Visit note: farm equipment supplier, spraying range

They sell and service sprayers for contractors and want a folding crop-spraying multirotor drone to sell under their own badge. Contractors work small, wet and terraced fields where a tractor can't go. They expect to take 1,000 a year.

What they need:
- 16 litres of liquid, and no more than 50 kg at take-off.
- Full lift of at least 1.9 times the take-off weight, for gusts and quick stops.
- 0.12 hours in the air, fully loaded and spraying, on one charge.
- It must take the pack that their customers already own: 14 cells, 51.8 V, 20 Ah, 6.3 kg, case 172 x 115 x 236 mm. The pack plugs in downward and has a sprung latch on each narrow side. It is swapped by hand at the field edge.
- Spray rate up to 8 L/min over a 5 m swath. The pilot must be able to change droplet size in flight without changing the rate.
- Folded by one person without tools, to fit a pickup bay 900 mm long, 950 mm wide and 650 mm high.
- It gets unfolded on headlands, so with an empty tank and only half unfolded it must stand on a 9 degree slope.
- IP54. It works in its own spray and is rinsed daily, with the tank in place.
- Their depots do the repairs, so a damaged arm or propeller must come off with ordinary hand tools.

Cost: they won't sign above a price that leaves us 3,000 dollars of factory cost, battery excluded.

On our side: we are a metalworking and plastics moulding shop. Our moulding machines can't run carbon-filled nylon, and solid sections of 7 mm or more come out with voids.

**Design reasoning**

**What 50 kg and one pack allow**

I budget 24.3 kg with the pack. Adding up the pieces gives nearer 27.2 kg, an estimate to be weighed, so I size on that: 43.2 kg with 16 kg of liquid.

- Hover: 43.2 x 9.81 / 4 = 106 N a rotor with four rotors.
- Full lift: 1.9 x 424 / 4 = 201 N a rotor. I design for 235 N.
- Energy: 51.8 V x 20 Ah = 1,036 Wh. Spraying takes about 0.85 kW.

**Layout, weighed at the limits**

Electrical power below is thrust^1.5 / √(2 x air density x disc area), divided by 0.61 for rotor and drive losses, plus the 0.85 kW for spraying.

| Choice | Alternative | Why it loses |
|---|---|---|
| Four 914 mm rotors: 7.9 kW at 50 kg, 0.13 h | Four of 762 mm | 9.3 kW, 0.11 h: too short |
| | Six of 762 mm | Much the same disc area, but two more arms, motors and controllers to pay for and lift |
| Arms swing level | Arms hang down | A front arm is 626 mm from hinge to pod end; with half the hinge's height (28 mm) that is 654 mm, over the bay's 650 |
| Blades fold | One-piece propellers | On the folded arms, turned lengthwise, they reach 754 mm ahead of centre and 806 behind: 1,560 mm overall. Turned crosswise they are 1,457 mm wide |
| Spinning discs | Pressure nozzles | Droplet size and rate both follow pressure |

The rear arms sit at 417 mm and the front ones at 277. Folded, the front propellers' bolt ends (382 mm) pass under the rear tubes (397 mm). At one height they would collide. Rotors spread, neighbouring tips clear each other by about 252 mm in plan.

The tank sits between the side beams, its middle 7 mm from the rotors' centre, so trim hardly shifts as it empties. The electronics and pumps ahead offset only part of the battery behind, so the rear rotors carry somewhat more than the front ones.

**Lift and yaw**

Hover needs about 1.2 kW at the shaft at 2,800 rpm, or 4.1 N m on average; the motor is rated 4.4, so the rear ones, which carry more, have next to nothing in hand. Torque grows with thrust, so full thrust needs 4.1 x 235 / 106 = 9.1 N m against a 9.5 peak. That is under 5% in hand on an estimate, so the stronger motor asked for under the weak spots needs a higher peak too. A direct-drive outrunner needs no gears. Its 12 mm shaft runs in two sealed 6001 bearings. The lower one takes the thrust, and a wave spring loads the floating upper one.

Each pod leans 3 degrees: 106 N x sin 3° x 0.83 m adds 4.6 N m of yaw, about as much as the motor's own torque.

**Blades this shop can mould**

Carbon-filled nylon is out, and glass-filled nylon softens when damp. I use PBT-GF30, which stays stiff, with thicker sections, nose-heavy outside 100 mm from the pivot against flutter. The neck is 12 mm deep, which would mould with voids, so four 1.8 mm flutes core each face. They lie opposite each other, so that the pull doesn't pry them open.

A blade pulls 4.4 kN at full thrust. Over about 250 mm² of neck that is 18 MPa, and about 32 MPa with bending, an estimate to be tested. A flanged brass bush, moulded in, takes the pull to a hardened sleeve: 4,400 / (12 x 13) = 28 MPa.

**Arms that carry thrust and still fold**

- Tube: carbon, 40 x 36 mm. At the socket's mouth on a front arm, 235 N x 514 mm = 121 N m, over 2,160 mm³, gives 56 MPa.
- Hinge: 235 N x 574 mm = 135 N m. Two bronze bushes about 49 mm apart take 2,750 N each, or 28 MPa on 14 x 7 mm.
- Lock: a hoop with a rubber pad closes round the spread tube, and its lever shuts past centre. Disc springs give the hinge friction that keeps a folded arm in.

**Standing half unfolded**

With only the rear arms out, the empty craft's centre of mass lies an estimated 189 mm behind centre and 353 mm up. The skids touch from 271 mm behind: atan(82 / 353) = 13.1 degrees. From 254 mm it would be 10.4, and motors about 0.2 kg heavier would use up that margin, since all four then sit behind the skids' contact. The front legs rake 20 degrees forward for the opposite case, which gives only about 10 degrees and has to be worked out again from weighed pieces.

**Liquid path**

Two 5 L/min diaphragm pumps each feed one atomizer under a rear rotor, through a flow meter and an anti-drip valve. The discs sit 1.20 m apart, in the downwash that spreads the spray. Pump speed sets the rate and disc speed the droplet size. Liquid passes through the aluminium atomizer body and cools its motor.

**Current and leads**

Peak: 4 x 90 A + 30 A = 390 A, against 450 A for the battery socket and 500 A for the pack, both for 10 s. Plus and minus leads run side by side in each duct to a power board in the nose, so that their fields cancel at the compass. Arm leads run inside the tubes and between the hinge screws. The nose bay has a sponge gasket, slit lead seals and a membrane vent.

**Pieces and how they are made**

| Pieces | Material | Process, and what it asks |
|---|---|---|
| Side beams | 6061-T6, 10 mm | Laser-cut, drilled in a jig |
| Cross beams, rails, ducts, controller collars | 6063-T6 | Sawn profiles; the beams' screw ports come with the section |
| Arm roots, spigots, motor mounts, leg sockets | 6061-T6 | Sawn profiles, so little is left to mill |
| Arm sockets, motor bases and bells, atomizer bodies | 6061-T6 | Turned; bearing seats in one chucking |
| Propeller clamps, clasps | 6061-T6 | Milled |
| Battery cheeks, decks, bulkhead | 5052-H32 | Laser-cut, folded where needed |
| Skids | 6061-T6 tube | One tube a side, bent in a softer temper and then aged to T6, as the bends' radius is only twice the diameter; needs trial bends |
| Blades; trays and stalks; canopies and guards | PBT-GF30; PA6-GF30; ASA | Moulded with draft |
| Heat sinks | A380 | Die-cast |
| Tank | HDPE | Rotationally moulded; a blow mould isn't repaid by 1,000 a year |
| Necks; caps | HDPE; PP | Moulded plain, threads turned, so no unscrewing cores |

Bought: motor stators and magnet rings, speed controllers, carbon tubes, pumps, meters, avionics, connectors and standard hardware.

**Assembly and service**

Side beams get their spigots, rails and skids, then the cross beams join them. Arm roots, battery bay, tail, pumps and nose deck follow. Looms go in before the ducts close over them. Then come the tank, the arms with their pods, the propellers, the nose canopy and the battery. A propeller comes off with four M4 screws; an arm with two pivot screws, its clasp, and the plugs under its controller's lid, plus the hose and the atomizer's plug at the rear.

**Check against the brief**

| Target | Verdict |
|---|---|
| 16 litres | About 16.5 brimful as drawn, but 1% more shrinkage would take the spare half litre; the first tanks must be measured, and the mould enlarged if they fall short |
| 50 kg | Met: 43.2 kg estimated |
| Lift 1.9 times weight | 4 x 235 / 424 = 2.2 with the load shared evenly, somewhat less with the heavier tail; to be tested |
| 0.12 h | 20 Ah / 147 A = 0.136 h at the highest hover current, down to an empty pack; 0.12 h takes 88% of it, so aged packs are to be tested too |
| Customers' pack | Fits by 0.4 mm at each side and 0.5 at each end, which is little for folded sheet. The cheeks' screw heads stand 2.2 mm in and need the guide grooves that I drew in the case; the buyer must confirm these, or the screws must change. To be tested with their packs |
| Bay 900 x 950 x 650 | Met: about 790 x 840 x 551; the front blades' tips set the width |
| Folding without tools | Four hand levers, no tool; one person's effort is to be tested |
| 9 degree slope | 13.1 with the rear arms out, about 10 with the front ones, on estimated centres of mass, where 26 and 6 mm of error would use up the margin; to be tested |
| 8 L/min | Pumps are rated 10 together; to be tested |
| Droplet size, 5 m swath | To be tested |
| IP54 | Not shown: the pods' trays are open toward the motors, and their power, phase and lamp plugs need sealing first. To be tested |
| Tank rinsed in place | Met, through filler and outlet; the two suction hoses must be pulled off before the outlet's cover can turn |
| Depot repair | Met: the propeller and pivot screws take 3 and 5 mm hexagon keys |
| 3,000 dollars | Not costed, which must be done with the stronger motor before release; sawn profiles, moulded blades and one lens mould for both lamp colours serve it |

Weak spots, all still open; the first must change:
- At the full 50 kg, hover needs about 4.7 N m on average, over the motor's rating of 4.4, so that need is missed. Added mass must stay small, and because a burnt-out motor would bring the craft down, I need one rated for the rear rotors' weighed share at 50 kg, which is above 4.7 N m. It will probably be heavier and dearer; on the slope, the skids allow about 0.6 kg more on each with the rear arms out, but only about 0.15 kg with only the front ones out, so the front feet will probably have to move forward. A longer stator also lifts the front propellers, which have only 15 mm under the rear tubes as they fold, so its length and the fold have to be worked out together.
- With the frame held and one rotor at 235 N, a battery cheek may come close to yield at the end of its lower flange. It needs a proof load, and if it stays bent, thicker sheet in a bay widened to match, as the pack has no room to spare. Free flight loads it far less.
- Flutter speed depends on how the glass fibres lie. The first blades need a whirl test beyond 4,300 rpm, with cycles to full thrust and a look at the flutes' ends.
- Four rotors can't spare one, so a lost rotor drops 43 kg. With only the radio and the pack as stops, a dead radio would send someone's arm in between turning blades. So there is a second stop: a hand transmitter, supplied in the box, and a receiver on the hub board that breaks the throttle lines of all four speed controllers. It acts only on command, so that a weak signal can't drop the craft, and the pilot tries it before each take-off. Once pressed, it must keep the lines open until the pack is switched off, or letting go of the button could start the blades beside someone's arm; the receiver has to be ordered so. It adds some cost, and its range with the canopy on is to be tested.
- The flight controller has yet to be set to hold the craft inside a fence, at up to 5 m above the ground and 7 m/s, and to cut the other rotors if one stops. Falling, the craft travels 7 x √(2 x 5 / 9.81) = 7 m; two seconds to press the second stop add 14 m, sliding on over wet ground adds 7² / (2 x 0.4 x 9.81) = 6 m at an assumed friction of 0.4, and the rotors reach out 1.3 m. That makes just under 29 m, so people stand 30 m outside the fence, and a metre more for each metre that they stand lower on a terrace, which may leave field edges unsprayed; I have to ask the buyer whether contractors can work so. A runaway that speeds up could still come further; how far must be worked out.

The model below doesn't have the stronger motor yet, and I won't release it for sale until that is in and costed, the fence and the rotors' cut-off are set and tried, and the cheek's proof load, the blades' whirl test and the second stop's range test are passed.

design.py (build123d, millimetres) builds the pieces and their assembly, and ends with product, the parts list, where each made piece names the folder of its shop programs. Part 1 of 4:

FILE: design.py
"""Folding four-rotor crop sprayer: 16 litres, 14 cells, 36 inch propellers, two spinning-disc atomizers."""
import math
from collections import namedtuple
from functools import cache

from build123d import *


X, Y, Z = Vector(1, 0, 0), Vector(0, 1, 0), Vector(0, 0, 1)
SIDES = (1, -1)  # right, left; the nose points to +y
sin, cos, tan = (lambda a, f=f: f(math.radians(a)) for f in (math.sin, math.cos, math.tan))

# ---- Arms. hand: the arm folds toward its own +y or -y; spin: 1 is anticlockwise from above
ARM_ANGLE, FOLD, POD_ROLL = 40, 120, 3
PIVOT_X, REAR_PIVOT_Y, FRONT_PIVOT_Y, REAR_Z, FRONT_Z = 172, -238, 216, 417, 277
REAR_ARM, FRONT_ARM = 543, 574
Arm = namedtuple("Arm", "name pivot heading hand length spin hub blades")
ARMS = [
    Arm("rear right", (PIVOT_X, REAR_PIVOT_Y, REAR_Z), -ARM_ANGLE, 1, REAR_ARM, -1, 18, (6, 15)),
    Arm("rear left", (-PIVOT_X, REAR_PIVOT_Y, REAR_Z), 180 + ARM_ANGLE, -1, REAR_ARM, 1, -64, (20, 3)),
    Arm("front right", (PIVOT_X, FRONT_PIVOT_Y, FRONT_Z), ARM_ANGLE, -1, FRONT_ARM, 1, 60, (0, 0)),
    Arm("front left", (-PIVOT_X, FRONT_PIVOT_Y, FRONT_Z), 180 - ARM_ANGLE, 1, FRONT_ARM, -1, 9, (0, 0)),
]
TUBE_D, TUBE_WALL, TUBE_START, TUBE_PAST, BOND_LINE = 40, 2, 12, 28, 0.1

# ---- Frame
SIDE_X, SIDE_T = 101, 10  # inner face and thickness of the side beams
FRAME_X = SIDE_X + SIDE_T
BEAM_W, BEAM_H, BEAM_WALL, BEAM_PORT = 16, 56, 1.8, 21.5  # section
TAIL_BEAM, MID_BEAM, FRONT_BEAM, NOSE_BEAM = BEAMS = (-282, 415), (-146, 355), (128, 279), (262, 279)  # y, z
BEAM_FACE_X, BEAM_TOP_X = 77, 30
SLOPE, SLOPE_Y, SLOPE_Z, SIDE_DEPTH = 15.5, -8, 385, 58  # the side beams' top edge falls toward the nose
RAIL_L, RAIL_LEG, RAIL_T, RAIL_SCREW, TANK_SCREW, TANK_SCREW_X = 200, 25, 3, 60, 85, 118.5
TANK_SLOT = 11  # the rails' slots take up the scatter of the tank's shrinkage
DUCT_L, DUCT_TOP, DUCT_H, DUCT_W, DUCT_WALL, DUCT_SCREW = 190, 7, 36, 10.8, 1.2, (80, -50)
METER_AT, METER_SCREW, METER_PORT = (30, -49), 20, (11, 13)
SHEET, BELLY_T, BEND_R = 2, 3, 2
DECK_Z = FRONT_BEAM[1] + BEAM_H / 2
BELLY_Z = FRONT_BEAM[1] - BEAM_H / 2

# ---- Arm hinge, about its pivot: x along the arm, y toward the open side
ROOT_END, ROOT_H, ROOT_GAP, ROOT_BACK, ROOT_LIP, CRADLE = 60, 57, 46.1, 27, 20, 22.95
ROOT_RELIEF = 0.3  # the spigot bears on the side beam, the root doesn't
ROOT_START = -(PIVOT_X - FRAME_X) / cos(ARM_ANGLE)
ROOT_WALL_SCREW = (-13, 16.5)
SPIGOT_BACK, SPIGOT_WAY = 14, (3, 22, 16, 4)  # centre, width, height and corner of the cable way, which passes an XT90 plug
SPIGOT_H, FIT_STOCK = 46, 0.4  # spigot and channel are extruded with stock, and milled to fit
SPIGOT_SCREWS, SPIGOT_ROW, CHEEK_SCREWS = (10, -7), 16, ((-58, 10), (-38, -1))
SPIGOT_DOWEL, DOWEL_HOLE = (6, 20), 5.98  # two clock each arm and take its twist; the reamer goes through beam and spigot again once they are screwed together
SOCKET_D, SOCKET_BORE, SOCKET_FLAT, CROSS_PIN_X, CROSS_PIN = 45.8, 20, 21, 50, (5, 45)
WINDOW_H, WINDOW_END = 18, 32  # the socket's open side; folded, it faces the whole mouth of the spigot's way
BUSH_D, BUSH_BORE, BUSH_L, BUSH_FLANGE, FLAT_END = 16, 14, 7, (20, 2), 10.5
PIVOT_SCREW = (BUSH_BORE, 12, 8, 8, 20, 3)  # shoulder, thread and head
DISC_SPRING = (14.2, 28, 0.8, 1.2)  # DIN 2093 C 28: bore, outside, thickness and fitted height; its friction keeps a folded arm in
PIVOT_SEAT = ROOT_H / 2 + DISC_SPRING[3] - PIVOT_SCREW[1]  # the shoulder stands in a counterbore of the socket
# Clasp, in its own plane: x toward the open side, y up
CLASP_T, CLASP_GAP, CLASP_R, CLASP_RISE, CLASP_CORNER = 11, 0.5, 35, 3, 2.2
CLASP_X = ROOT_END + CLASP_GAP + CLASP_T / 2
HOOP_PIVOT, LEVER_PIVOT, CATCH = (-20, -20), (-9, 34), (-20, 20)
HOOP_BORE, HOOP_RELIEF, HOOP_HUB, LEVER_HUB, LAP_R, CATCH_D = 22, 48.9, 6.5, 5.8, 6.2, 6
CLASP_SCREW = (CATCH_D, 12, 5, 9.5, 10, 4.5)  # ISO 7379: shoulder, thread and head
HOOK_CREST, HOOK_RISE = 4, 0.3  # so many degrees from its seat the hook has a crest, which squeezes the pad by so much more: it shuts past centre
HOOK_RAMP, HOOK_MOUTH = 0.08, 40  # mm a degree of lead-in, and where it ends
HOOP_OVER, HOOP_OPEN, LEVER_OPEN, LEVER_SHOULDER, LEVER_END = 0.7, 225, 128, 150, 200
LEVER_FLUTE = (32.3, 151, 188, 2.5, 0.6)  # radius, from and to, width and depth
PAD_T, PAD_W, PAD_ARC, PAD_SQUEEZE = 4, 10, (-55, 20), 0.6
PAD_SEAT = TUBE_D / 2 + PAD_T - PAD_SQUEEZE

# ---- Pod, about the point where the motor's axis meets the tube's: x outward, z up
MOUNT_X, MOUNT_TOP, MOUNT_HALF, MOUNT_RING, MOUNT_SLIT, CHANNEL, LUG_HALF, LUG_Z = (-50, 38), 33, 26.5, 24, 2, (15, 23.5), 7, -35
CLAMP_SCREWS, STALK_SCREW, LUG_SCREW_Z, TUBE_SCREW_X = (-43, 32), 11, -29.5, 13
CHEEK_SCREW_X, CHEEK_SCREW_Z, MOTOR_SCREW, GUARD_SCREW = (-39, -12, 12), 28, (19, 20.5), (19, 21.5)
BASE_D, BASE_FLOOR, BASE_TOP, BASE_POCKET, BASE_VENT = 92, 37, 58, (17, 33), (24, 6, 41)  # vents: count, size, radius
BASE_DRAIN = (2, 25)  # count and radius: of the vents' size, they empty the pocket into the mount's channel
STATOR_D, STATOR_BORE, STATOR_Z, STATOR_H = 96, 70, 43.5, 20
SHAFT_D, BEARING_D, BEARING_W, UPPER_BEARING_Z = 12, 28, 8, 49  # bearings 6001 C3
BEARING_SPRING = (24, 27.5, 1.5)  # under the upper outer ring, which floats
SHAFT_Z, SHAFT_PLAY, COLLAR_D, SHIM_T, CLIP_GROOVE = (29, 73.7), 0.03, 16, 0.3, (9, 1.15)
BELL_D, BELL_BORE, BELL_Z, BELL_FLOOR, BELL_POCKET, BELL_VENT = 106, 103.6, (41, 71), 64, (20, 49, 68.5), (12, 7, 44)
HUB_D, HUB_Z, PILOT_D, PILOT_Z, PROP_SCREW = 40, 72, 22, 74, 11
PROP_D, BLADE_PIVOT, BLADE_Z, BLADE_ROOT_D, BLADE_ROOT_T, BLADE_BUSH, BLADE_WASHER = 914, 32, 88, 30, 13, 12, 0.5
ROOT_BUSH_D, ROOT_BUSH_FLANGE, SLEEVE_PLAY = 14, (24, 3), 0.05  # moulded in; its flange spreads the blade's pull of 4.4 kN, and cores the root
SLEEVE_L, WAVE_SPRING = 14.5, (19, 24, 1.6)  # the blade bolt clamps the sleeve; the spring (bore, outside, fitted height) sets the blade's friction
LOWER_CLAMP_T, UPPER_CLAMP_T, CLAMP_BOSS, CLAMP_TOP, BOLT_SEAT, BOLT_WELL, BOLT_HOLE = 5, 3.5, 26, 101, 78.2, 11, 6.1
# Blade sections: distance from the pivot, chord, leading edge, pitch angle, thickness, droop, thickness at the edges
BLADE_ROWS = [(4, 28, 14, 0, 11.2, 0, 10.6), (19, 29, 14.5, 1, 12, 0.2, 9), (34, 37, 17, 12, 10.8, 0, 2.5), (56, 60, 24, 22, 7.4, -0.3, 1), (86, 68, 28, 21, 6.3, 0, 0.9),
              (130, 66, 28, 17.5, 6.2, -1, 0.9), (190, 59, 25, 13.5, 6, -2, 0.9), (260, 50, 21, 10, 5.6, -3, 0.9), (330, 41, 16, 8, 4.4, -4, 0.9),
              (382, 31, 9, 7, 3, -5, 0.9), (410, 21, 1, 7, 2, -6, 0.9), (PROP_D / 2 - BLADE_PIVOT, 9, -7, 7, 1.4, -6, 0.9)]
# Thickness along the chord, from the leading edge: outside VANE_X the sections are nose-heavy, against flutter
NECK_FULLNESS, VANE_FULLNESS, VANE_X = (0, 0.42, 0.75, 0.97, 0.97, 0.74, 0.4, 0), (0, 0.6, 0.9, 1, 0.75, 0.35, 0.12, 0), 100
NECK_FLUTES, FLUTE_W, FLUTE_DRAFT, FLUTE_START = 4, 1.8, 2, 13.8  # on each face; they start on this radius, clear of the washers
FLUTE_AHEAD, FLUTE_PITCH, FLUTE_LEAN, FLUTE_FAN = -10.6, 5.8, 2, 1.6  # the first one's offset from the pivot and its lean toward the leading edge, each with its step to the next
FLUTE_FLOORS = [(1.5, 1.5), (1.1, 1.9), (1.2, 1.6), (3.4, 3.4)]  # above and below the middle line, from the second section on: they run out into the vane
BLADE_FORWARD, BLADE_BACK = 145, 130
TRAY_X, TRAY_HALF, TRAY_Z, TRAY_WALL, CHEEK_END = (-165, -53), 29, (22, 39), 2.5, 20
WIRE_X, WIRE_SLOT = -110, (34, 15, 3)  # the arm's leads come up here with their plugs
CLOCK_HOLES = (4.1, 5)  # in the tube, for the tube screws: the close one sets the pod's roll
SINK_SCREWS, SINK_T, FINS, FIN_PITCH, FIN_H = ((-153, 30), (-118, 30), (-87, 30), (-69, 34.5)), 3, 10, 8, 14
COLLAR_X, COLLAR_L, COLLAR_SCREW = -150, 24, 15
LAMP_X, LAMP_SIZE, LAMP_Z, LAMP_BOARD_Z, LAMP_SCREW, LAMP_LEAD_Z = -177, (24, 40), (29, 57), 31, 12, 34
GUARD_OUTLINE, GUARD_DEPTH, GUARD_WALL = ((16, 40), (26.5, 31), (26.5, -14), (12, -45)), 14, 2

# ---- Atomizer, in its pod's heights
STALK_PATH = ((0, LUG_Z - 0.2, 10.5), (3, -78, 12), (21, -120, 13))  # offset, height, radius
FORK_T = 3.72  # where the stalk's bolts pass
ATOMIZER_Y, HOOD_R, HOOD_Z, SHELL_WALL, SHELL_GAP, HOOD_CLEAR, EAR, LEAD_Z = 30, 25, (-113, -149), 2, 0.2, 3.2, (28, -138, 7), -41
BODY_D, BODY_HEAD_D, BODY_Z, BODY_BORE, BODY_FLOOR, BODY_GROOVE = 34, 40, (-131, -209), 29.6, -182, (32, -148.6, -145.8)
INLET_Z, OUTLET_R, SPIN_SCREW, SPIN_SHAFT, SPIN_WAY, SEAL = -192, 8.5, 9.5, 5, 6, (10, 3)
DRAIN_D = 3  # two of them keep the motor's well dry
DISC_D, DISC_Z, DISC_T, DISC_HUB, VANES = 70, -218, 2, (10, -210, -215.5), 24
INLET_POSES, ELBOW_R, ELBOW_LEAN = ((-42, 0), (5, -23)), 29, 8  # each body's turn in its hood, and its elbow's swivel

# ---- Landing gear
SKID_D, SKID_WALL, SKID_BEND, LEG_SPLAY, LEG_SOCKET_L, LEG_FOOT = 22, 1.5, 44, 10, 42, 13.5
FRONT_RAKE = 20  # so far forward that the craft stands on a slope of 10 degrees with only its front arms spread
REAR_LEG, FRONT_LEG = (-300, 374, -15), (225, 238, FRONT_RAKE)  # y and z of the top, and the rake
LEG_TAB = (26, 43)  # half width and depth of the side beam's tab for the front leg
SKID_DRAIN = 4  # under each runner, as the legs are open at the top
KNEE_Z, LEG_BOLT = 230, 24
SKID_REAR = (184, -310)  # so far back that the craft stands on a slope of 13 degrees with only its rear arms spread
LEG_SCREWS = [(y, -drop) for y in (-17, 17) for drop in (9, 32)]

# ---- Tank, battery and covers, in the craft's heights
TANK_Y, TANK_Z, TANK_HALF, SUMP_HALF, TANK_WAIST, TANK_WALL, TANK_R = (-135, 118), (138, 497), 135, 89, 440, 3, 12
FILLER, FILLER_D, FILLER_Z, CAP_SKIRT, CAP_RIB = (-58, -55), 95, 526, 23, 56
OUTLET, OUTLET_D, OUTLET_Z, OUTLET_SKIRT, FITTING_HOLE = (42, 62), 44, 120, 12, 16.2
NECK_LIP, NECK_FLANGE = 2.4, (5.5, 3)
Thread = namedtuple("Thread", "pitch depth")
FILLER_THREAD, OUTLET_THREAD, CAP_TURNS, THREAD_PLAY, FLANKS = Thread(6, 2), Thread(4, 1.4), 1.5, 0.3, 30
BREATHER, FLOAT, CAP_WALL, WASHER_T, WASHER_SQUEEZE = (0, -104), (-50, -80), 3, 2, 0.3
GASKET_T, GASKET_SQUEEZE, GASKET_W, GASKET_SEAT = 3, 0.9, 5, 2  # closed-cell sponge, which a hand seats
INSERT_D, INSERT_NECK, INSERT_FLATS, INSERT_H, INSERT_THREAD = 8, 4, 10, 10, 8.5  # closed inserts, moulded in
BATTERY, BATTERY_Y, BATTERY_Z = (172, 115, 236), -214, 254
CHEEK_X, CHEEK_H, CHEEK_FLANGE = 88.4, 191, 21
FLARE, FLARE_L = 30, 10  # the bay's mouth leads the battery in
BATTERY_SCREWS = (24, (290, 356))
BULKHEAD_Y, SHELF_Z, SHELF = TAIL_BEAM[0] - BEAM_W / 2, 444, (48, 46)
COVER_WALL, TAIL_RIM, TAIL_SCREWS = 2.2, -258, ((119, 464), (88, 471))
CREASE = (0, -353, 431), (98, -353, 431), (135, -315, 431), (136.5, TAIL_RIM, 431)
TAIL_FACETS = [  # three points of each flat on the right half
    (*CREASE[:2], (0, -350, 456)), ((0, -350, 456), (98, -350, 456), (0, -311, 481)), ((0, -311, 481), (98, -311, 481), (0, -281, 496)),
    ((0, -281, 496), (98, -281, 496), (0, TAIL_RIM, 498)), (*CREASE[:2], (0, -348, 400)), ((0, -348, 400), (98, -348, 400), (0, -315, 383)),
    ((0, -315, 383), (98, -315, 383), (0, TAIL_RIM, 380.5)), (*CREASE[1:3], (131, -311, 481)), (*CREASE[1:3], (129, -315, 382)),
    (*CREASE[2:], (133, -311, 481)), (*CREASE[2:], (130, -315, 382)), ((133, -311, 478), (134.5, TAIL_RIM, 479), (125, TAIL_RIM, 498))]
TAIL_RIDGE = [((0, -349, 456), (9, -349, 456), (0, -316, 486)), ((22, -349, 456), (27, -316, 486), (38, -316, 477))]
TAIL_VALLEY = ((108, 502), (74, 484), (40, 483), (27, 489))
STATUS_Z, STATUS_D, STATUS_SEAT, STATUS_BOARD_Y, STATUS_SCREW = 410, 12, -344, -335, 15
RIM_GASKET, RIM_SQUEEZE, RIM_SPAN = 4, 1.3, (1.4, 3.1)  # closed-cell sponge, and how far it reaches out and in from the canopy's skin
NOSE_RIM, NOSE_REAR, NOSE_SCREWS = DECK_Z + SHEET + RIM_GASKET - RIM_SQUEEZE, 121, ((117, 136), (108, 318))
NOSE_OUTLINE = [(135.5, NOSE_REAR), (135.5, 342), (102, 373)]
NOSE_CORNERS = [(*at, NOSE_RIM) for at in NOSE_OUTLINE]
NOSE_FACETS = [  # top and front
    (*NOSE_CORNERS[:2], (133, 200, 352)), ((133, 200, 352), (133, 300, 352), (104, 200, 392)),
    ((0, NOSE_REAR, 400), (99, NOSE_REAR, 400), (0, 290, 386)), ((0, 290, 386), (99, 290, 386), (0, 352, 352)),
    ((0, *NOSE_CORNERS[2][1:]), NOSE_CORNERS[2], (0, 366, 345)), (*NOSE_CORNERS[1:], (133, 330, 352)),
    ((0, NOSE_REAR, NOSE_RIM), NOSE_CORNERS[0], (0, NOSE_REAR + 5, 400))]

# ---- Nose bay
VOLTS, BOARD_T, POWER_T, STANDOFF = 51.8, 1.6, 2, 8
BOARD_Z = DECK_Z + SHEET + STANDOFF
POWER_Y, POWER_SIZE, POWER_HOLES = 186, (164, 48), (77, 19)
HUB_Y, HUB_SIZE, HUB_HOLES = 247, (164, 64), (77, 27)
MAIN_TERMINAL, POWER_ROWS = 44, (-14, 2)  # each side's plus terminal stands in the first row, its minus in the second
ARM_SOCKETS = [(s * 15, y) for y in POWER_ROWS for s in SIDES]
SPRAY_FEED, FEED_SOCKETS = (-14, 17), ((24, 17), (-52, 17))  # the last two feed the 12 V converter and the power module
HUB_FEED, CONVERTER_FEED, SPRAY_SOCKETS = (0, -25), (-36, 6), ((62, -22), (-62, -22), (38, -22), (-38, -22))  # atomizers, then pumps
POWER_FUSES, HUB_FUSES, FUSE_PEG = [(x + 19, y) for x, y in (SPRAY_FEED, *FEED_SOCKETS)], [(x, y + 10) for x, y in SPRAY_SOCKETS], (2.4, [(0, 0)])
SIGNAL_SOCKETS = {"rear right": (74, 4), "rear left": (-74, 4), "front right": (74, 15), "front left": (-74, 15)}  # four pins, no supply
AUXILIARY_SOCKETS = {"right meter": (62, 25), "left meter": (-62, 25), "status lamp": (48, 25), "float": (-48, 25), "video": (48, 6)}  # three pins, 5 V
SENSOR_SOCKETS = {"camera": (34, 25), "radar": (-34, 25)}  # five pins, 12 V: no plug fits a socket of another voltage
LINK_SOCKETS = ((13, 25), (-13, 25))
STOP_RECEIVER = (5, 2)  # on the hub board, where all four throttle lines pass
TAIL_LEAD = (97, 450)
CONTROLLER, POWER_MODULE, RECEIVER, RADAR, CAMERA, ANTENNA = (0, 322), (-72, 312), (72, 312), (-20, 322), (68, 358), (143, 131)
DECK_SLOT, DECK_LEADS = (62, 149, 36, 14, 4), {"antenna": (2, -14), "pump": (4, -8.5), "plus": (4.5, -1.5), "minus": (4.5, 5.5), "signal": (4, 12.5)}  # diameter and place
SENSOR_LEADS, GROMMET_HOLE, VENT = ((-16, 283), (49, 283), (-28, 149)), 10, (0, 149)  # radar, camera and float
# Leads in each duct: diameter, offset toward the side beam, depth under its top edge. Plus and minus lie together, so that their fields cancel
LANES = {"main minus": (8, 0, 37.6), "meter": (2.5, 3.3, 33.5), "main plus": (8, 0, 29.4), "plus": (4.5, 2.3, 23), "minus": (4.5, -2.3, 23),
         "signal": (4, 2.3, 18.5), "atomizer": (4, -2.3, 18.5), "tail": (3, 0, 14)}
DUCT_X = SIDE_X - (DUCT_W - DUCT_WALL) / 2
SEAL_X = DUCT_X - 2
LEAD_SEAL, SEAL_SPREAD, SEAL_FOOT, SEAL_BITE, SEAL_GRIP = (22, 7, 42), (1.5, 1.25), 7, 0.9, 0.3  # width, depth, height; the lanes spread out in it
PUMP, PUMP_FEET = (36, 196, 221), (28, 24)

# ---- Holes. A Bore starts at its mouth; tap is the thread's size, and thread its depth
PITCH = {3: 0.5, 4: 0.7, 5: 0.8, 6: 1.0, 8: 1.25}
CLEAR = {3: 3.4, 4: 4.5, 5: 5.5, 6: 6.6}
CLINCH, CLINCH_SHANK = {3: (4.2, 6.3, 1.5), 4: (5.4, 7.9, 2)}, 0.9  # self-clinching nuts: hole, body and height
Bore = namedtuple("Bore", "at along d depth tap thread ream sink", defaults=(0, 0, 0, 0))
SUNK_HEAD = 2.24  # ISO 10642, in diameters


def clear(at, along, size, wall):
    return Bore(Vector(at), along, CLEAR[size], wall + 3)


def plain(at, along, d, wall):
    return Bore(Vector(at), along, d, wall + 1 + 0.4 * d)


def tapped(at, along, size, thread):
    return Bore(Vector(at), along, round(size - PITCH[size], 1), round(thread + 2 * PITCH[size] + 0.3 * size, 1), size, thread)


def tapped_through(at, along, size, wall):
    return tapped(at, along, size, wall + 2.5 * PITCH[size])


def reamed(at, along, d, depth):
    return Bore(Vector(at), along, round(d - (0.2 if d <= 13 else 0.5), 1), depth + 0.3 * d + 1, ream=d, thread=depth)


def rod(at, along, d, length, end_d=None):
    plane = Plane(Vector(at), z_dir=along)
    return Solid.make_cone(d / 2, end_d / 2, length, plane) if end_d is not None else Solid.make_cylinder(d / 2, length, plane)


def brick(x, y, z):
    return Solid.make_box(*(abs(b - a) for a, b in (x, y, z)), Plane((min(x), min(y), min(z))))


def spun(profile):
    """A solid of revolution about z from (radius, height) corners."""
    return Solid.revolve(Face(Wire.make_polygon([(r, 0, z) for r, z in profile])), 360, Axis.Z)


def prism(corners, way):
    return Solid.extrude(Face(Wire.make_polygon(corners)), way)


def drill(bores):
    """Cuts the holes from the piece in hand, each down to the drill's point."""
    for b in bores:
        r, wide = b.d / 2, (b.tap or b.ream) / 2
        mouth = [(wide, -0.5), (wide, b.thread), (r, b.thread)] if wide else [(b.sink / 2 + 0.5, -0.5), (r, b.sink / 2 - r)] if b.sink else [(r, -0.5)]
        add(Plane(b.at, z_dir=b.along) * spun([(0, -0.5), *mouth, (r, b.depth - r / tan(59)), (0, b.depth)]), mode=Mode.SUBTRACT)


def seat(at, along, proud=0):
    """The place of a screw that goes in at this point."""
    return Plane(Vector(at) - Vector(along) * proud, z_dir=-Vector(along)).location


def seats(bores, proud=0):
    return [seat(b.at, b.along, proud) for b in bores]


def polar(r, angle, centre=(0, 0)):
    return centre[0] + r * cos(angle), centre[1] + r * sin(angle)


def both(points):
    """An outline from its right half."""
    return [*points, *((-x, y) for x, y in reversed(points))]


def corners(x, y):
    return [(i * x, j * y) for i in SIDES for j in SIDES]


def fan(centre, start, end, r=150):
    return Face(Wire.make_polygon([centre, *(polar(r, start + (end - start) * k / 6, centre) for k in range(7))]))


def tapered(x, y, z, draft, radius=0):
    """A block that narrows from z[0] toward z[1]."""
    wires = []
    for height, less in ((z[0], 0), (z[1], abs(z[1] - z[0]) * tan(draft))):
        face = Face(Wire.make_polygon([(x[0] + less, y[0] + less, height), (x[1] - less, y[0] + less, height), (x[1] - less, y[1] - less, height), (x[0] + less, y[1] - less, height)]))
        wires.append((face.fillet_2d(radius - less, face.vertices()) if radius else face).outer_wire())
    lower, upper = wires
    return Solid.make_loft([lower, upper], ruled=True)


def faceted(block, facets, inside, wall=0):
    """What is left of the block behind all the flats and their mirror images, each moved in by wall."""
    done = []
    for points in facets:
        for side in SIDES:
            a, b, c = (Vector(side * x, y, z) for x, y, z in points)
            out = (b - a).cross(c - a).normalized()
            out *= math.copysign(1, out.dot(a - Vector(inside)))
            if not any((out - other).length < 1e-6 for other in done):
                done.append(out)
                block = block.split(Plane(a - out * wall, z_dir=out), Keep.BOTTOM)
    return block


def flange(start, end, height):
    """A bend of sheet with its upright leg: the outer face stands on the line from start to end, and the flat lies to the left of it."""
    way, r = Vector(*end) - Vector(*start), BEND_R + SHEET
    plane = Plane(Vector(*start), x_dir=Z.cross(way), z_dir=way)
    at = lambda u, v: plane.from_local_coords((u, v))
    arc = lambda radius: Edge.make_three_point_arc(*(at(*polar(radius, a, (r, r))) for a in (180, 225, 270)))
    leg = Wire.make_polygon([at(0, r), at(0, height), at(SHEET, height), at(SHEET, r)], close=False)
    return Solid.extrude(Face(Wire([arc(r), arc(BEND_R), Edge.make_line(at(r, 0), at(r, SHEET)), *leg.edges()])), way)


def flare(start, end):
    """A sheet's top edge, bent outward: the outer face ends on the line from start to end, and y is up."""
    way = Vector(end) - Vector(start)
    plane = Plane(Vector(start), x_dir=Y.cross(way), z_dir=way)
    at = lambda r, a, on=0: plane.from_local_coords(polar(on, 90 - FLARE, polar(r, 180 - a, (BEND_R, 0))))
    near, far = BEND_R, BEND_R + SHEET
    lip = Wire.make_polygon([at(near, FLARE), at(near, FLARE, FLARE_L), at(far, FLARE, FLARE_L), at(far, FLARE)], close=False)
    arcs = [Edge.make_three_point_arc(at(r, 0), at(r, FLARE / 2), at(r, FLARE)) for r in (near, far)]
    return Solid.extrude(Face(Wire([*arcs, Edge.make_line(at(near, 0), at(far, 0)), *lip.edges()])), way)


# ---- Places that several pieces share
RAMP = Pos(0, SLOPE_Y, SLOPE_Z) * Rot(-SLOPE, 0, 0)  # on the side beams' top edge, y downhill
ROOTS = [Pos(a.pivot) * Rot(0, 0, a.heading) for a in ARMS]
HINGES = [root * Rot(0 if a.hand > 0 else 180, 0, 0) for root, a in zip(ROOTS, ARMS)]
CLASPS = [root * Plane((CLASP_X, 0, 0), x_dir=Y * a.hand, z_dir=X * a.hand).location for root, a in zip(ROOTS, ARMS)]
PODS = [root * Pos(a.length, 0, 0) * Rot(-a.hand * POD_ROLL, 0, 0) for root, a in zip(ROOTS, ARMS)]
ROTORS = [pod * Rot(0, 0, a.hub - a.heading) for pod, a in zip(PODS, ARMS)]
PIVOTS = [rotor * Rot(0, 0, turn) * Pos(BLADE_PIVOT, 0, BLADE_Z) for rotor in ROTORS for turn in (0, 180)]
BLADES = [pivot * Rot(0, 0, fold) for pivot, fold in zip(PIVOTS, (f for a in ARMS for f in a.blades))]
STALKS = [pod * Rot(0, 0, 0 if a.hand > 0 else 180) for pod, a in zip(PODS, ARMS[:2])]
ATOMIZERS = [stalk * Pos(0, ATOMIZER_Y, 0) * Rot(0, 0, turn) for stalk, (turn, _) in zip(STALKS, INLET_POSES)]
ELBOWS = [body * Pos(0, -ELBOW_R, INLET_Z) * Rot(0, swivel, 0) for body, (_, swivel) in zip(ATOMIZERS, INLET_POSES)]
INLETS = [elbow * Rot(ELBOW_LEAN, 0, 0) for elbow in ELBOWS]


def spot(place, *point):
    return (place * Pos(*point)).position


def way(place, *direction):
    return spot(place, *direction) - place.position


def on_ramp(along, up):
    """y and z of a point measured from the side beams' top edge."""
    return tuple(spot(RAMP, 0, along, up))[1:]


def leg_pad(leg, side=1):
    """On the side beam's outer face, level with the leg's top: x outward, z up the leg."""
    y, z, rake = leg
    return Pos(side * FRAME_X, y, z) * Rot(rake, 0, 0) * Rot(0, 0, 90 - 90 * side)


LEG_LEAN = Rot(0, -LEG_SPLAY, 0) * Pos(LEG_FOOT, 0, 0)  # from a pad to its socket
LEG_PADS = [leg_pad(leg, side) for side in SIDES for leg in (REAR_LEG, FRONT_LEG)]
SPIGOT_FACE = Pos(ROOT_START, 0, 0) * Rot(0, 0, ARM_ANGLE)  # x out of the side beam, y toward the open side

# ---- Hole patterns
BEAM_END_HOLES = [tapped((s * SIDE_X, 0, k * BEAM_PORT), X * -s, 6, 17)._replace(depth=22) for s in SIDES for k in SIDES]
BEAM_HOLES = [*BEAM_END_HOLES, *(tapped_through((x, -BEAM_W / 2, z), Y, 4, BEAM_W) for x, z in corners(BEAM_FACE_X, BEAM_PORT)),
              *(tapped_through((x, 0, z), Z * -math.copysign(1, z), 4, 12) for x, z in corners(BEAM_TOP_X, BEAM_H / 2))]
SPIGOT_HOLES = [tapped(spot(SPIGOT_FACE, 0, -y, k * SPIGOT_ROW), way(SPIGOT_FACE, 1, 0, 0), 6, 13.5) for y in SPIGOT_SCREWS for k in SIDES]
SPIGOT_DOWEL_HOLES = [reamed(spot(SPIGOT_FACE, 0, -sum(SPIGOT_SCREWS) / 2, k * SPIGOT_ROW), way(SPIGOT_FACE, 1, 0, 0), DOWEL_HOLE, SPIGOT_DOWEL[1] - SIDE_T - 2) for k in SIDES]
SPIGOT_CHEEK_HOLES = [tapped_through((x, y, k * SPIGOT_H / 2), Z * -k, 6, (SPIGOT_H - SPIGOT_WAY[2]) / 2) for x, y in CHEEK_SCREWS for k in SIDES]
ROOT_CHEEK_HOLES = [clear((x, y, k * ROOT_H / 2), Z * -k, 6, (ROOT_H - ROOT_GAP) / 2)._replace(sink=6 * SUNK_HEAD) for x, y in CHEEK_SCREWS for k in SIDES]
ROOT_WALL_HOLES = [tapped((ROOT_WALL_SCREW[0], -ROOT_BACK, k * ROOT_WALL_SCREW[1]), Y, 4, 7.2) for k in SIDES]
ROOT_END_HOLES = [tapped((ROOT_END, *at), -X, 5, 11) for at in (HOOP_PIVOT, CATCH)]
ROOT_BUSH_HOLE = reamed((0, 0, ROOT_H / 2), -Z, BUSH_D, ROOT_H + 1)
LEG_PAD_HOLES = [tapped(spot(LEG_LEAN.inverse(), 0, y, z), way(LEG_LEAN.inverse(), 1, 0, 0), 5, 10) for y, z in LEG_SCREWS]
LEG_BOLT_HOLES = [clear((SKID_D / 2 + 3, 0, -LEG_BOLT), -X, 5, 8), tapped_through((-SKID_D / 2, 0, -LEG_BOLT), -X, 5, 8)]
MOUNT_TOP_HOLES = [tapped((x, y, MOUNT_TOP), -Z, 4, 10) for x, y in corners(*MOTOR_SCREW)]
MOUNT_SIDE_HOLES = [tapped((x, s * MOUNT_HALF, CHEEK_SCREW_Z), Y * -s, 3, 7) for x in CHEEK_SCREW_X for s in SIDES]
MOUNT_END_HOLES = [tapped((MOUNT_X[1], s * GUARD_SCREW[0], GUARD_SCREW[1]), -X, 3, 9) for s in SIDES]
MOUNT_TUBE_HOLES = [tapped_through((TUBE_SCREW_X, s * MOUNT_RING, 0), Y * -s, 4, 4) for s in SIDES]
MOUNT_CLAMP_HOLES = [clear((x, -LUG_HALF, LUG_SCREW_Z), Y, 4, 2 * LUG_HALF) for x in CLAMP_SCREWS]
MOUNT_STALK_HOLES = [clear((s * STALK_SCREW, -LUG_HALF, LUG_SCREW_Z), Y, 3, 2 * LUG_HALF) for s in SIDES]
SINK_HOLES = [tapped_through((x, s * MOUNT_HALF, z), Y * -s, 3, 8) for x, z in SINK_SCREWS for s in SIDES]
TRAY_HOLES = [clear((b.at.X, math.copysign(TRAY_HALF, b.at.Y), b.at.Z), b.along, 3, TRAY_WALL) for b in (*MOUNT_SIDE_HOLES, *SINK_HOLES)]
COLLAR_HOLES = [tapped((0, s * COLLAR_SCREW, TRAY_Z[0]), -Z, 3, 5) for s in SIDES]
BODY_HOLES = [tapped((0, -BODY_HEAD_D / 2, INLET_Z), Y, 8, 8), Bore(Vector(0, -OUTLET_R, BODY_Z[1]), Z, 5, 20), tapped((0, BODY_HEAD_D / 2, INLET_Z), -Y, 5, 8),
              Bore(Vector(0, OUTLET_R, BODY_Z[1]), Z, 4, 20), *(clear((s * SPIN_SCREW, 0, BODY_Z[1]), Z, 3, BODY_FLOOR - BODY_Z[1]) for s in SIDES)]
DRAIN_HOLES = [plain((s * BODY_HEAD_D / 2, 0, BODY_FLOOR + 1.6), X * -s, DRAIN_D, (BODY_HEAD_D - BODY_BORE) / 2) for s in SIDES]
TANK_SEATS = [RAMP * Pos(x, y, 0) * Rot(0, 0, 90) for x, y in corners(TANK_SCREW_X, TANK_SCREW)]
RAIL_HOLES = [clear((RAIL_T, s * RAIL_SCREW, -15), -X, 5, RAIL_T) for s in SIDES]
RAIL_SLOTS = [(TANK_SCREW_X - FRAME_X, s * TANK_SCREW) for s in SIDES]
DUCT_HOLES = [clear((-DUCT_WALL, s * DUCT_SCREW[0], DUCT_SCREW[1]), X, 4, DUCT_WALL) for s in SIDES]
SPIGOT_SPOTS, DOWEL_SPOTS = ([tuple(spot(hinge, *b.at))[1:] for hinge in HINGES[::2] for b in holes] for holes in (SPIGOT_HOLES, SPIGOT_DOWEL_HOLES))
BEAM_SPOTS = [(y, z + k * BEAM_PORT) for y, z in BEAMS for k in SIDES]
LEG_SPOTS = [tuple(spot(pad, 0, *at))[1:] for pad in LEG_PADS[:2] for at in LEG_SCREWS]
METER_SPOTS = [on_ramp(METER_AT[0] + s * METER_SCREW, METER_AT[1]) for s in SIDES]
SIDE_HOLES = [*(clear((*at, SIDE_T), -Z, 6, SIDE_T) for at in (*BEAM_SPOTS, *SPIGOT_SPOTS)), *(clear((*at, SIDE_T), -Z, 5, SIDE_T) for at in LEG_SPOTS),
              *(reamed((*at, SIDE_T), -Z, DOWEL_HOLE, SIDE_T + 1) for at in DOWEL_SPOTS),
              *(tapped_through((*on_ramp(b.at.Y, b.at.Z), SIDE_T), -Z, 5, SIDE_T) for b in RAIL_HOLES),
              *(tapped_through((*at, SIDE_T), -Z, 4, SIDE_T) for at in (*METER_SPOTS, *(on_ramp(b.at.Y, b.at.Z) for b in DUCT_HOLES)))]
BEAM_TOPS = [(s * BEAM_TOP_X, y) for y, _ in (FRONT_BEAM, NOSE_BEAM) for s in SIDES]
BOARD_POSTS = [(x, at + y) for at, holes in ((POWER_Y, POWER_HOLES), (HUB_Y, HUB_HOLES)) for x, y in corners(*holes)]
NOSE_POSTS = [(s * x, y) for x, y in NOSE_SCREWS for s in SIDES]
UNIT_SCREWS = [(at[0] + x, at[1] + y) for at, spots in ((CONTROLLER, corners(41, 14)), (POWER_MODULE, ((0, 26), (0, -26))), (RECEIVER, ((0, 26), (0, -26)))) for x, y in spots]
SENSOR_SCREWS = [(at[0] + s * half, at[1]) for at, half in ((RADAR, 36), (CAMERA, 18)) for s in SIDES]
DECK_HOLES = [*(plain((*at, SHEET), -Z, CLINCH[4][0], SHEET) for at in NOSE_POSTS), *(plain((*at, SHEET), -Z, CLINCH[3][0], SHEET) for at in (*BOARD_POSTS, *UNIT_SCREWS, *SENSOR_SCREWS))]
PUMP_SPOTS = [(s * PUMP[0] + x, PUMP[1] + y) for s in SIDES for x, y in corners(*PUMP_FEET)]
BELLY_HOLES = [plain((*at, BELLY_T), -Z, CLINCH[4][0], BELLY_T) for at in PUMP_SPOTS]
TAIL_POSTS = [(s * x, z) for x, z in TAIL_SCREWS for s in SIDES]


# ================================================================ Frame
def side_plan():
    (tail_y, tail_z), (mid_y, mid_z), (front_y, _), (nose_y, _) = BEAMS
    top, bottom = tail_z + BEAM_H / 2, tail_z - BEAM_H / 2
    tab = [tuple(spot(leg_pad(FRONT_LEG), 0, s * LEG_TAB[0], -LEG_TAB[1]))[1:] for s in SIDES]
    outline = [(BULKHEAD_Y, top), (-150, top), on_ramp(-133, 0), on_ramp(118, 0), (front_y - 10, DECK_Z), (nose_y + 9, DECK_Z), (nose_y + 9, BELLY_Z - 2),
               (251, 240), *tab, (199, 240), (188, BELLY_Z - 2), (front_y - 10, BELLY_Z - 2), on_ramp(100, -SIDE_DEPTH), on_ramp(-95, -SIDE_DEPTH),
               (mid_y + 12, mid_z - 31), (mid_y - 12, mid_z - 31), (-212, bottom), (-258, bottom), (-282, 326), (-336, 338), (-326, 379), (BULKHEAD_Y, 379)]
    with BuildSketch() as plan:
        Polygon(*outline[::-1], align=None)
        fillet(plan.vertices(), 3)
        for hinge, ahead in zip(HINGES[::2], SIDES):  # the arms' leads pass here
            with Locations((spot(hinge, ROOT_START, 0, 0).Y + ahead * 9, hinge.position.Z)):
                SlotOverall(38, 19, mode=Mode.SUBTRACT)
        with Locations(on_ramp(-45, -33)):  # the flow meter's lead passes here
            SlotOverall(70, 22, rotation=-SLOPE, mode=Mode.SUBTRACT)
    return plan.sketch


def make_side_beam():
    with BuildPart() as beam:
        extrude(side_plan(), amount=SIDE_T)
        drill(SIDE_HOLES)
    return beam.part


def beam_section():
    with BuildSketch(Plane.YZ) as section:
        RectangleRounded(BEAM_W, BEAM_H, 1.5)
        RectangleRounded(BEAM_W - 2 * BEAM_WALL, 2 * BEAM_PORT - 10, 3, mode=Mode.SUBTRACT)
        with Locations((0, BEAM_PORT), (0, -BEAM_PORT)):
            Circle(2.5, mode=Mode.SUBTRACT)  # screw ports at the core size of M6
    return section.sketch


def make_cross_beam():
    with BuildPart() as beam:
        extrude(beam_section(), amount=SIDE_X, both=True)
        drill(BEAM_HOLES)
    return beam.part


def rail_section():
    return [(0, 0), (RAIL_LEG, 0), (RAIL_LEG, -RAIL_T), (RAIL_T, -RAIL_T), (RAIL_T, -RAIL_LEG), (0, -RAIL_LEG)]


def make_tank_rail():
    with BuildPart() as rail:
        with BuildSketch(Plane.XZ):
            Polygon(*rail_section()[::-1], align=None)
        extrude(amount=RAIL_L / 2, both=True)
        with BuildSketch():
            with Locations(*RAIL_SLOTS):
                SlotOverall(TANK_SLOT, CLEAR[5], rotation=90)
        extrude(amount=-RAIL_T, mode=Mode.SUBTRACT)
        drill(RAIL_HOLES)
    return rail.part


def duct_section():
    top, low, w, t = -DUCT_TOP, -DUCT_TOP - DUCT_H, DUCT_W, DUCT_WALL
    return [(0, top), (-w, top), (-w, low), (-t, low), (-t, DUCT_SCREW[1] - 7), (0, DUCT_SCREW[1] - 7), (0, low + t), (t - w, low + t), (t - w, top - t), (0, top - t)]


def make_duct():
    with BuildPart() as duct:
        with BuildSketch(Plane.XZ):
            Polygon(*duct_section(), align=None)
        extrude(amount=DUCT_L / 2, both=True)
        drill(DUCT_HOLES)
    return duct.part


CHEEK_HALF = (MID_BEAM[0] - TAIL_BEAM[0] - BEAM_W) / 2
CHEEK_ROWS = [z + k * BEAM_PORT - (BATTERY_Z - SHEET) for _, z in (TAIL_BEAM, MID_BEAM) for k in SIDES]
CHEEK_HOLES = [clear((s * CHEEK_HALF, y, CHEEK_X - BEAM_FACE_X), X * -s, 4, SHEET) for s in SIDES for y in CHEEK_ROWS]
CHEEK_WINDOWS = [(0, 48, 76, 56, 10), (0, 116, 76, 56, 10), (0, 173, 40, 10, 2)]  # the last takes the battery's latch


def cheek_plan():
    r = BEND_R + SHEET
    with BuildSketch() as plan:
        with Locations((0, r)):
            Rectangle(2 * (CHEEK_HALF - r), CHEEK_H - r, align=(Align.CENTER, Align.MIN))
        for x, y, w, h, corner in CHEEK_WINDOWS:
            with Locations((x, y)):
                RectangleRounded(w, h, corner, mode=Mode.SUBTRACT)
    return plan.sketch


def make_battery_cheek():
    r = BEND_R + SHEET
    with BuildPart() as cheek:
        extrude(cheek_plan(), amount=SHEET)
        add(flange((CHEEK_HALF, r), (CHEEK_HALF, CHEEK_H), CHEEK_FLANGE))
        add(flange((-CHEEK_HALF, CHEEK_H), (-CHEEK_HALF, r), CHEEK_FLANGE))
        add(flange((-CHEEK_HALF + r, 0), (CHEEK_HALF - r, 0), CHEEK_FLANGE))
        add(flare((-CHEEK_HALF + r, CHEEK_H, 0), (CHEEK_HALF - r, CHEEK_H, 0)))
        add(flare((CHEEK_HALF, CHEEK_H, r), (CHEEK_HALF, CHEEK_H, CHEEK_FLANGE)))
        add(flare((-CHEEK_HALF, CHEEK_H, CHEEK_FLANGE), (-CHEEK_HALF, CHEEK_H, r)))
        drill(CHEEK_HOLES)
    return cheek.part


BULKHEAD_HOLES = [*((x, TAIL_BEAM[1] + z) for x, z in corners(BEAM_FACE_X, BEAM_PORT)), *TAIL_POSTS]


def bulkhead_plan():
    root = SHELF_Z - BEND_R - SHEET
    with BuildSketch() as plan:
        Polygon(*both([(124, 386), (126, 472), (118, 479), (80, 479), (70, root + 4), (SHELF[0] / 2 + 3, root + 4), (SHELF[0] / 2 + 3, root - 3), (SHELF[0] / 2, root - 3), (SHELF[0] / 2, root)]), align=None)
        with Locations(*BULKHEAD_HOLES):
            Circle(CLEAR[4] / 2, mode=Mode.SUBTRACT)
        with Locations(*((s * TAIL_LEAD[0], TAIL_LEAD[1]) for s in SIDES)):
            Circle(GROMMET_HOLE / 2, mode=Mode.SUBTRACT)
        with Locations((0, 412)):
            RectangleRounded(124, 30, 10, mode=Mode.SUBTRACT)
    return plan.sketch


def make_tail_bulkhead():
    with BuildPart() as bulkhead:
        extrude(bulkhead_plan(), amount=SHEET)
        add(flange((SHELF[0] / 2, SHELF_Z), (-SHELF[0] / 2, SHELF_Z), SHELF[1]))
    return bulkhead.part


def deck_plan():
    with BuildSketch() as plan:
        (side, rear), *front = ((x + RIM_SPAN[0], y + math.copysign(RIM_SPAN[0], y - POWER_Y)) for x, y in NOSE_OUTLINE)
        Polygon(*both([(ANTENNA[0] + 8, rear), (ANTENNA[0] + 8, 140), (side, 146), *front]), align=None)
        fillet(plan.vertices(), 4)
        with Locations(*BEAM_TOPS):
            Circle(CLEAR[4] / 2, mode=Mode.SUBTRACT)
        with Locations(*((s * ANTENNA[0], ANTENNA[1]) for s in SIDES)):
            Circle(3.25, mode=Mode.SUBTRACT)  # SMA bulkhead jacks
        with Locations(*((s * DECK_SLOT[0], DECK_SLOT[1]) for s in SIDES)):
            RectangleRounded(*DECK_SLOT[2:], mode=Mode.SUBTRACT)
        with Locations(*SENSOR_LEADS, VENT):
            Circle(GROMMET_HOLE / 2, mode=Mode.SUBTRACT)
    return plan.sketch


def make_nose_deck():
    with BuildPart() as deck:
        extrude(deck_plan(), amount=SHEET)
        drill(DECK_HOLES)
    return deck.part


def belly_plan():
    with BuildSketch() as plan:
        with Locations((0, (FRONT_BEAM[0] + NOSE_BEAM[0]) / 2)):
            RectangleRounded(146, NOSE_BEAM[0] - FRONT_BEAM[0] + BEAM_W, 8)
        with Locations(*BEAM_TOPS):
            Circle(CLEAR[4] / 2, mode=Mode.SUBTRACT)
        with Locations(*((s * PUMP[0], PUMP[1]) for s in SIDES)):
            RectangleRounded(38, 76, 8, mode=Mode.SUBTRACT)
    return plan.sketch


def make_pump_plate():
    with BuildPart() as plate:
        extrude(belly_plan(), amount=BELLY_T)
        drill(BELLY_HOLES)
    return plate.part


# ================================================================ Landing gear
def leg_socket_section():
    back = LEG_FOOT + LEG_SOCKET_L * tan(LEG_SPLAY) + 1
    with BuildSketch() as section:
        Polygon((-back, -22), (-3, -22), (0, -14.5), (9, -11), (SKID_D / 2 + 3, -5), (SKID_D / 2 + 3, 5), (9, 11), (0, 14.5), (-3, 22), (-back, 22), align=None)
        fillet(section.vertices().filter_by(lambda v: v.X > -4), 4)
        Circle(SKID_D / 2 + 0.15, mode=Mode.SUBTRACT)
    return section.sketch


def make_leg_socket():
    with BuildPart() as socket:
        extrude(leg_socket_section(), amount=-LEG_SOCKET_L)
        split(bisect_by=Plane(LEG_LEAN.inverse().position, z_dir=way(LEG_LEAN.inverse(), 1, 0, 0)))
        drill([*LEG_PAD_HOLES, *LEG_BOLT_HOLES])
    return socket.part


def skid_corners(side):
    """From the top of the rear leg over its knee and the two feet to the top of the front leg."""
    rear, front = (leg_pad(leg, side) * LEG_LEAN for leg in (REAR_LEG, FRONT_LEG))
    down = lambda top, z: top.position + way(top, 0, 0, 1) * ((z - top.position.Z) / way(top, 0, 0, 1).Z)
    return [rear.position, down(rear, KNEE_Z), Vector(side * SKID_REAR[0], SKID_REAR[1], SKID_D / 2), down(front, SKID_D / 2), front.position]


def skid(side):
    with BuildPart() as loop:
        with BuildLine() as path:
            FilletPolyline(*skid_corners(side), radius=SKID_BEND)
        with BuildSketch(leg_pad(REAR_LEG, side) * LEG_LEAN):
            Circle(SKID_D / 2)
            Circle(SKID_D / 2 - SKID_WALL, mode=Mode.SUBTRACT)
        sweep(path=path.wire())
        drill(skid_holes(side))
    return loop.part


def skid_holes(side):
    bolts = [clear(spot(top, SKID_D / 2 + 1, 0, -LEG_BOLT), way(top, -1, 0, 0), 5, SKID_D + 1) for top in (leg_pad(leg, side) * LEG_LEAN for leg in (REAR_LEG, FRONT_LEG))]
    heel, toe = skid_corners(side)[2:4]
    return [*bolts, plain((heel + toe) / 2 - Z * SKID_D / 2, Z, SKID_DRAIN, SKID_WALL)]


def make_right_skid():
    return skid(1)


def make_left_skid():
    return skid(-1)

# ================================================================ Arm hinges
CRADLE_CORNER = ROOT_GAP / 2 * tan(22.5)
CHANNEL_FOOT = -CRADLE_CORNER - FIT_STOCK  # the cheeks are milled down to here


def root_section(stock=0):
    h, g = ROOT_H / 2, ROOT_GAP / 2
    half = [(-ROOT_BACK, h), (ROOT_LIP, h), (ROOT_LIP, g - stock), *([] if stock else [(CHANNEL_FOOT, g)]), (CHANNEL_FOOT, g - FIT_STOCK), (-CRADLE, CRADLE_CORNER)]
    with BuildSketch(Plane.YZ) as section:
        Polygon(*[*half, *((y, -z) for y, z in reversed(half))][::-1], align=None)
        fillet(section.vertices().group_by(Axis.X)[0], 7)
        fillet(section.vertices().group_by(Axis.X)[-1].filter_by(lambda v: abs(v.Y) > g + 1), 1)
    return section.sketch


def make_arm_root():
    with BuildPart() as root:
        extrude(Pos(ROOT_END, 0, 0) * root_section(), amount=2 * ROOT_START, dir=X)
        split(bisect_by=Plane(SPIGOT_FACE.position + X * ROOT_RELIEF, z_dir=way(SPIGOT_FACE, 1, 0, 0)))
        drill([*ROOT_CHEEK_HOLES, *ROOT_END_HOLES, *ROOT_WALL_HOLES, ROOT_BUSH_HOLE])
    return root.part


def spigot_section(stock=0):
    g, (centre, *passage), lead_in = SPIGOT_H / 2, SPIGOT_WAY, 5.5
    half = [(ROOT_LIP, g + stock), (lead_in + stock - SPIGOT_BACK, g + stock), (-SPIGOT_BACK, g - lead_in)]
    with BuildSketch(Plane.YZ) as section:
        Polygon(*half, *((y, -z) for y, z in reversed(half)), align=None)
        with Locations((centre, 0)):
            RectangleRounded(*passage, mode=Mode.SUBTRACT)
    return section.sketch


STOP_X = -(SOCKET_D / 2) / sin(FOLD)  # the folded socket lies against the spigot's slanted end


def make_root_spigot():
    with BuildPart() as spigot:
        extrude(spigot_section(), amount=1.5 * ROOT_START, dir=X)
        split(bisect_by=Plane(SPIGOT_FACE.position, z_dir=way(SPIGOT_FACE, 1, 0, 0)))
        split(bisect_by=Plane((STOP_X, 0, 0), z_dir=(*polar(1, FOLD + 90), 0)))
        drill([*SPIGOT_HOLES, *SPIGOT_CHEEK_HOLES])
        add([rod(b.at, b.along, b.ream, b.depth) for b in SPIGOT_DOWEL_HOLES], mode=Mode.SUBTRACT)
    return spigot.part


SOCKET_FACE = 17  # radius of the ball nose's flat end
SOCKET_NOSE = math.sqrt((SOCKET_D / 2) ** 2 - SOCKET_FACE ** 2)
SOCKET_PIVOT_HOLES = [tapped_through((0, 0, k * PIVOT_SEAT), Z * -k, *PIVOT_SCREW[2:4]) for k in SIDES]
SOCKET_PIN_HOLE = reamed((CROSS_PIN_X, SOCKET_D / 2, 0), -Y, CROSS_PIN[0] - 0.02, SOCKET_D + 1)


def lead_window(side=1):
    """Cuts the open side of the socket or tube in hand."""
    with BuildSketch(Plane.XZ, mode=Mode.PRIVATE) as window:
        SlotOverall(2 * WINDOW_END, WINDOW_H)
    add(Solid.extrude(window.sketch.face(), Y * side * SOCKET_D), mode=Mode.SUBTRACT)


def make_arm_socket():  # bonded and pinned to its tube
    r, bore, way = SOCKET_D / 2, TUBE_D / 2 + BOND_LINE, SOCKET_BORE / 2
    with BuildPart() as socket:
        with BuildSketch():
            with BuildLine():
                Polyline((0, r), (ROOT_END - 0.5, r), (ROOT_END, r - 0.5), (ROOT_END, bore + 0.5), (ROOT_END - 0.5, bore), (TUBE_START, bore), (TUBE_START, way + 2),
                         (TUBE_START - 2, way), (2 - SOCKET_NOSE, way), (-SOCKET_NOSE, way + 2), (-SOCKET_NOSE, SOCKET_FACE))
                RadiusArc((-SOCKET_NOSE, SOCKET_FACE), (0, r), r)
            make_face()
        revolve(axis=Axis.X)
        for k in SIDES:  # faces for the bushes' flanges
            add(brick((-r, FLAT_END), (-r, r), (k * SOCKET_FLAT, k * 30)), mode=Mode.SUBTRACT)
            add(rod((0, 0, k * PIVOT_SEAT), Z * k, BUSH_BORE, r), mode=Mode.SUBTRACT)
        lead_window()
        drill([*SOCKET_PIVOT_HOLES, SOCKET_PIN_HOLE])
    return socket.part


def round_hollows():
    """Gives the hollow corners of the sketch in hand the cutter's radius."""
    offset(amount=CLASP_CORNER)
    offset(amount=-CLASP_CORNER)


def hoop_plan():
    with BuildSketch() as plan:
        with Locations((0, CLASP_RISE)):
            Circle(CLASP_R)
        Circle(HOOP_BORE, mode=Mode.SUBTRACT)
        with BuildSketch(mode=Mode.SUBTRACT):  # the top lifts clear of the tube as it swings
            with Locations(HOOP_PIVOT):
                Circle(HOOP_RELIEF)
            add(fan((0, 0), 45, 135), mode=Mode.INTERSECT)
        with BuildSketch(mode=Mode.SUBTRACT):  # seat of the pad
            Circle(PAD_SEAT)
            add(fan((0, 0), PAD_ARC[0] - 7, PAD_ARC[1] + 7), mode=Mode.INTERSECT)
        add(fan((0, 0), 101, 225), mode=Mode.SUBTRACT)
        add(fan(LEVER_PIVOT, 40, 180, 30), mode=Mode.SUBTRACT)
        with Locations(HOOP_PIVOT):
            Circle(HOOP_HUB)
        with Locations(LEVER_PIVOT):
            Circle(LEVER_HUB)
        round_hollows()
    return plan.sketch


def make_clasp_hoop():
    with BuildPart() as hoop:
        extrude(hoop_plan(), amount=CLASP_T / 2, both=True)
        add(rod((*LEVER_PIVOT, 0), Z, 2 * LAP_R, CLASP_T), mode=Mode.SUBTRACT)
        drill([reamed((*HOOP_PIVOT, CLASP_T / 2), -Z, CATCH_D, CLASP_T + 1), tapped_through((*LEVER_PIVOT, 0), -Z, 4, CLASP_T / 2)])
    return hoop.part


CATCH_REACH = math.dist(LEVER_PIVOT, CATCH)
CATCH_ANGLE = math.degrees(math.atan2(CATCH[1] - LEVER_PIVOT[1], CATCH[0] - LEVER_PIVOT[0]))
LEVER_POCKET = (8.6, 3)


def lever_plan():
    with BuildSketch() as plan:
        with Locations((-1, CLASP_RISE)):
            Circle(CLASP_R + 0.5)
        with Locations((0, 1)):
            Circle(27.5, mode=Mode.SUBTRACT)
        with Locations(polar(27.6, 145)):  # hook round the catch
            Circle(7)
        add(fan((0, 0), 107, LEVER_END), mode=Mode.INTERSECT)
        add(fan(LEVER_PIVOT, 0, LEVER_SHOULDER, 30), mode=Mode.SUBTRACT)
        fillet(plan.vertices().sort_by(Axis.Y)[:2], 2.5)
        with Locations(LEVER_PIVOT):
            Circle(LEVER_HUB)
        seat, crest = CATCH_REACH, CATCH_REACH - HOOK_RISE
        for start, end, near, far in ((0, HOOK_CREST, seat, crest), (0, HOOK_MOUTH, crest, crest), (HOOK_CREST, HOOK_MOUTH, crest, crest + (HOOK_MOUTH - HOOK_CREST) * HOOK_RAMP)):
            track = [(*polar(near + (far - near) * k, CATCH_ANGLE + start + (end - start) * k, LEVER_PIVOT), 0) for k in (0, 0.5, 1)]  # of the catch's middle
            SlotArc(Edge.make_three_point_arc(*track), CATCH_D + 0.1, mode=Mode.SUBTRACT)
        round_hollows()
        offset(amount=-0.6)  # blunts the hook's tip
        offset(amount=0.6)
    return plan.sketch


def flute_path(steps):
    r, start, end = LEVER_FLUTE[:3]
    return [polar(r, start + (end - start) * k / steps, (0, CLASP_RISE - 1)) for k in range(steps + 1)]


def make_clasp_lever():
    with BuildPart() as lever:
        extrude(lever_plan(), amount=CLASP_T / 2, both=True)
        add(rod((*LEVER_PIVOT, 0), -Z, 2 * LAP_R, CLASP_T), mode=Mode.SUBTRACT)
        add(rod((*LEVER_PIVOT, CLASP_T / 2), -Z, *LEVER_POCKET), mode=Mode.SUBTRACT)
        for k in SIDES:
            with BuildSketch(Plane.XY.offset(k * CLASP_T / 2)):
                SlotArc(Edge.make_three_point_arc(*flute_path(2)), LEVER_FLUTE[3])
            extrude(amount=-k * LEVER_FLUTE[4], mode=Mode.SUBTRACT)
        drill([reamed((*LEVER_PIVOT, CLASP_T / 2), -Z, 5, CLASP_T)])
    return lever.part


def pad_section():
    with BuildSketch() as section:
        Circle(PAD_SEAT)
        Circle(PAD_SEAT - PAD_T, mode=Mode.SUBTRACT)
        add(fan((0, 0), *PAD_ARC), mode=Mode.INTERSECT)
    return section.sketch


def make_clasp_pad():
    with BuildPart() as pad:
        extrude(pad_section(), amount=PAD_W / 2, both=True)
    return pad.part


# ================================================================ Pods
def mount_section():
    half = [(LUG_HALF, LUG_Z), (LUG_HALF, -23), (MOUNT_RING, -8), (MOUNT_RING, 9), (MOUNT_HALF, 17), (MOUNT_HALF, MOUNT_TOP), (CHANNEL[0], MOUNT_TOP), CHANNEL]
    with BuildSketch(Plane.YZ) as section:
        Polygon(*both(half), align=None)
        Circle(MOUNT_RING - 0.2)
        fillet(section.vertices().filter_by(lambda v: abs(v.Y - CHANNEL[1]) < 0.01 and abs(v.X) > 14 or v.Y == LUG_Z), 1.5)
        Circle(TUBE_D / 2 + 0.1, mode=Mode.SUBTRACT)
    return section.sketch


MOUNT_HOLES = [*MOUNT_TOP_HOLES, *MOUNT_SIDE_HOLES, *MOUNT_END_HOLES, *MOUNT_TUBE_HOLES, *MOUNT_CLAMP_HOLES, *MOUNT_STALK_HOLES]


def make_motor_mount():
    with BuildPart() as mount:
        extrude(Pos(MOUNT_X[0], 0, 0) * mount_section(), amount=MOUNT_X[1] - MOUNT_X[0], dir=X)
        add(brick(MOUNT_X, (-MOUNT_SLIT / 2, MOUNT_SLIT / 2), (LUG_Z, 0)), mode=Mode.SUBTRACT)
        drill(MOUNT_HOLES)
    return mount.part


def ring_of(count, r):
    return [polar(r, 360 * k / count) for k in range(count)]


BASE_OUTSIDE = [(STATOR_BORE / 2 - 0.53, BASE_TOP), (STATOR_BORE / 2 - 0.03, BASE_TOP - 0.5), (STATOR_BORE / 2 - 0.03, STATOR_Z), (STATOR_BORE / 2 + 1.5, STATOR_Z),
                (STATOR_BORE / 2 + 1.5, BASE_FLOOR), (BASE_D / 2, BASE_FLOOR)]
BASE_LAND = 12  # radius of the shoulders between the bearings
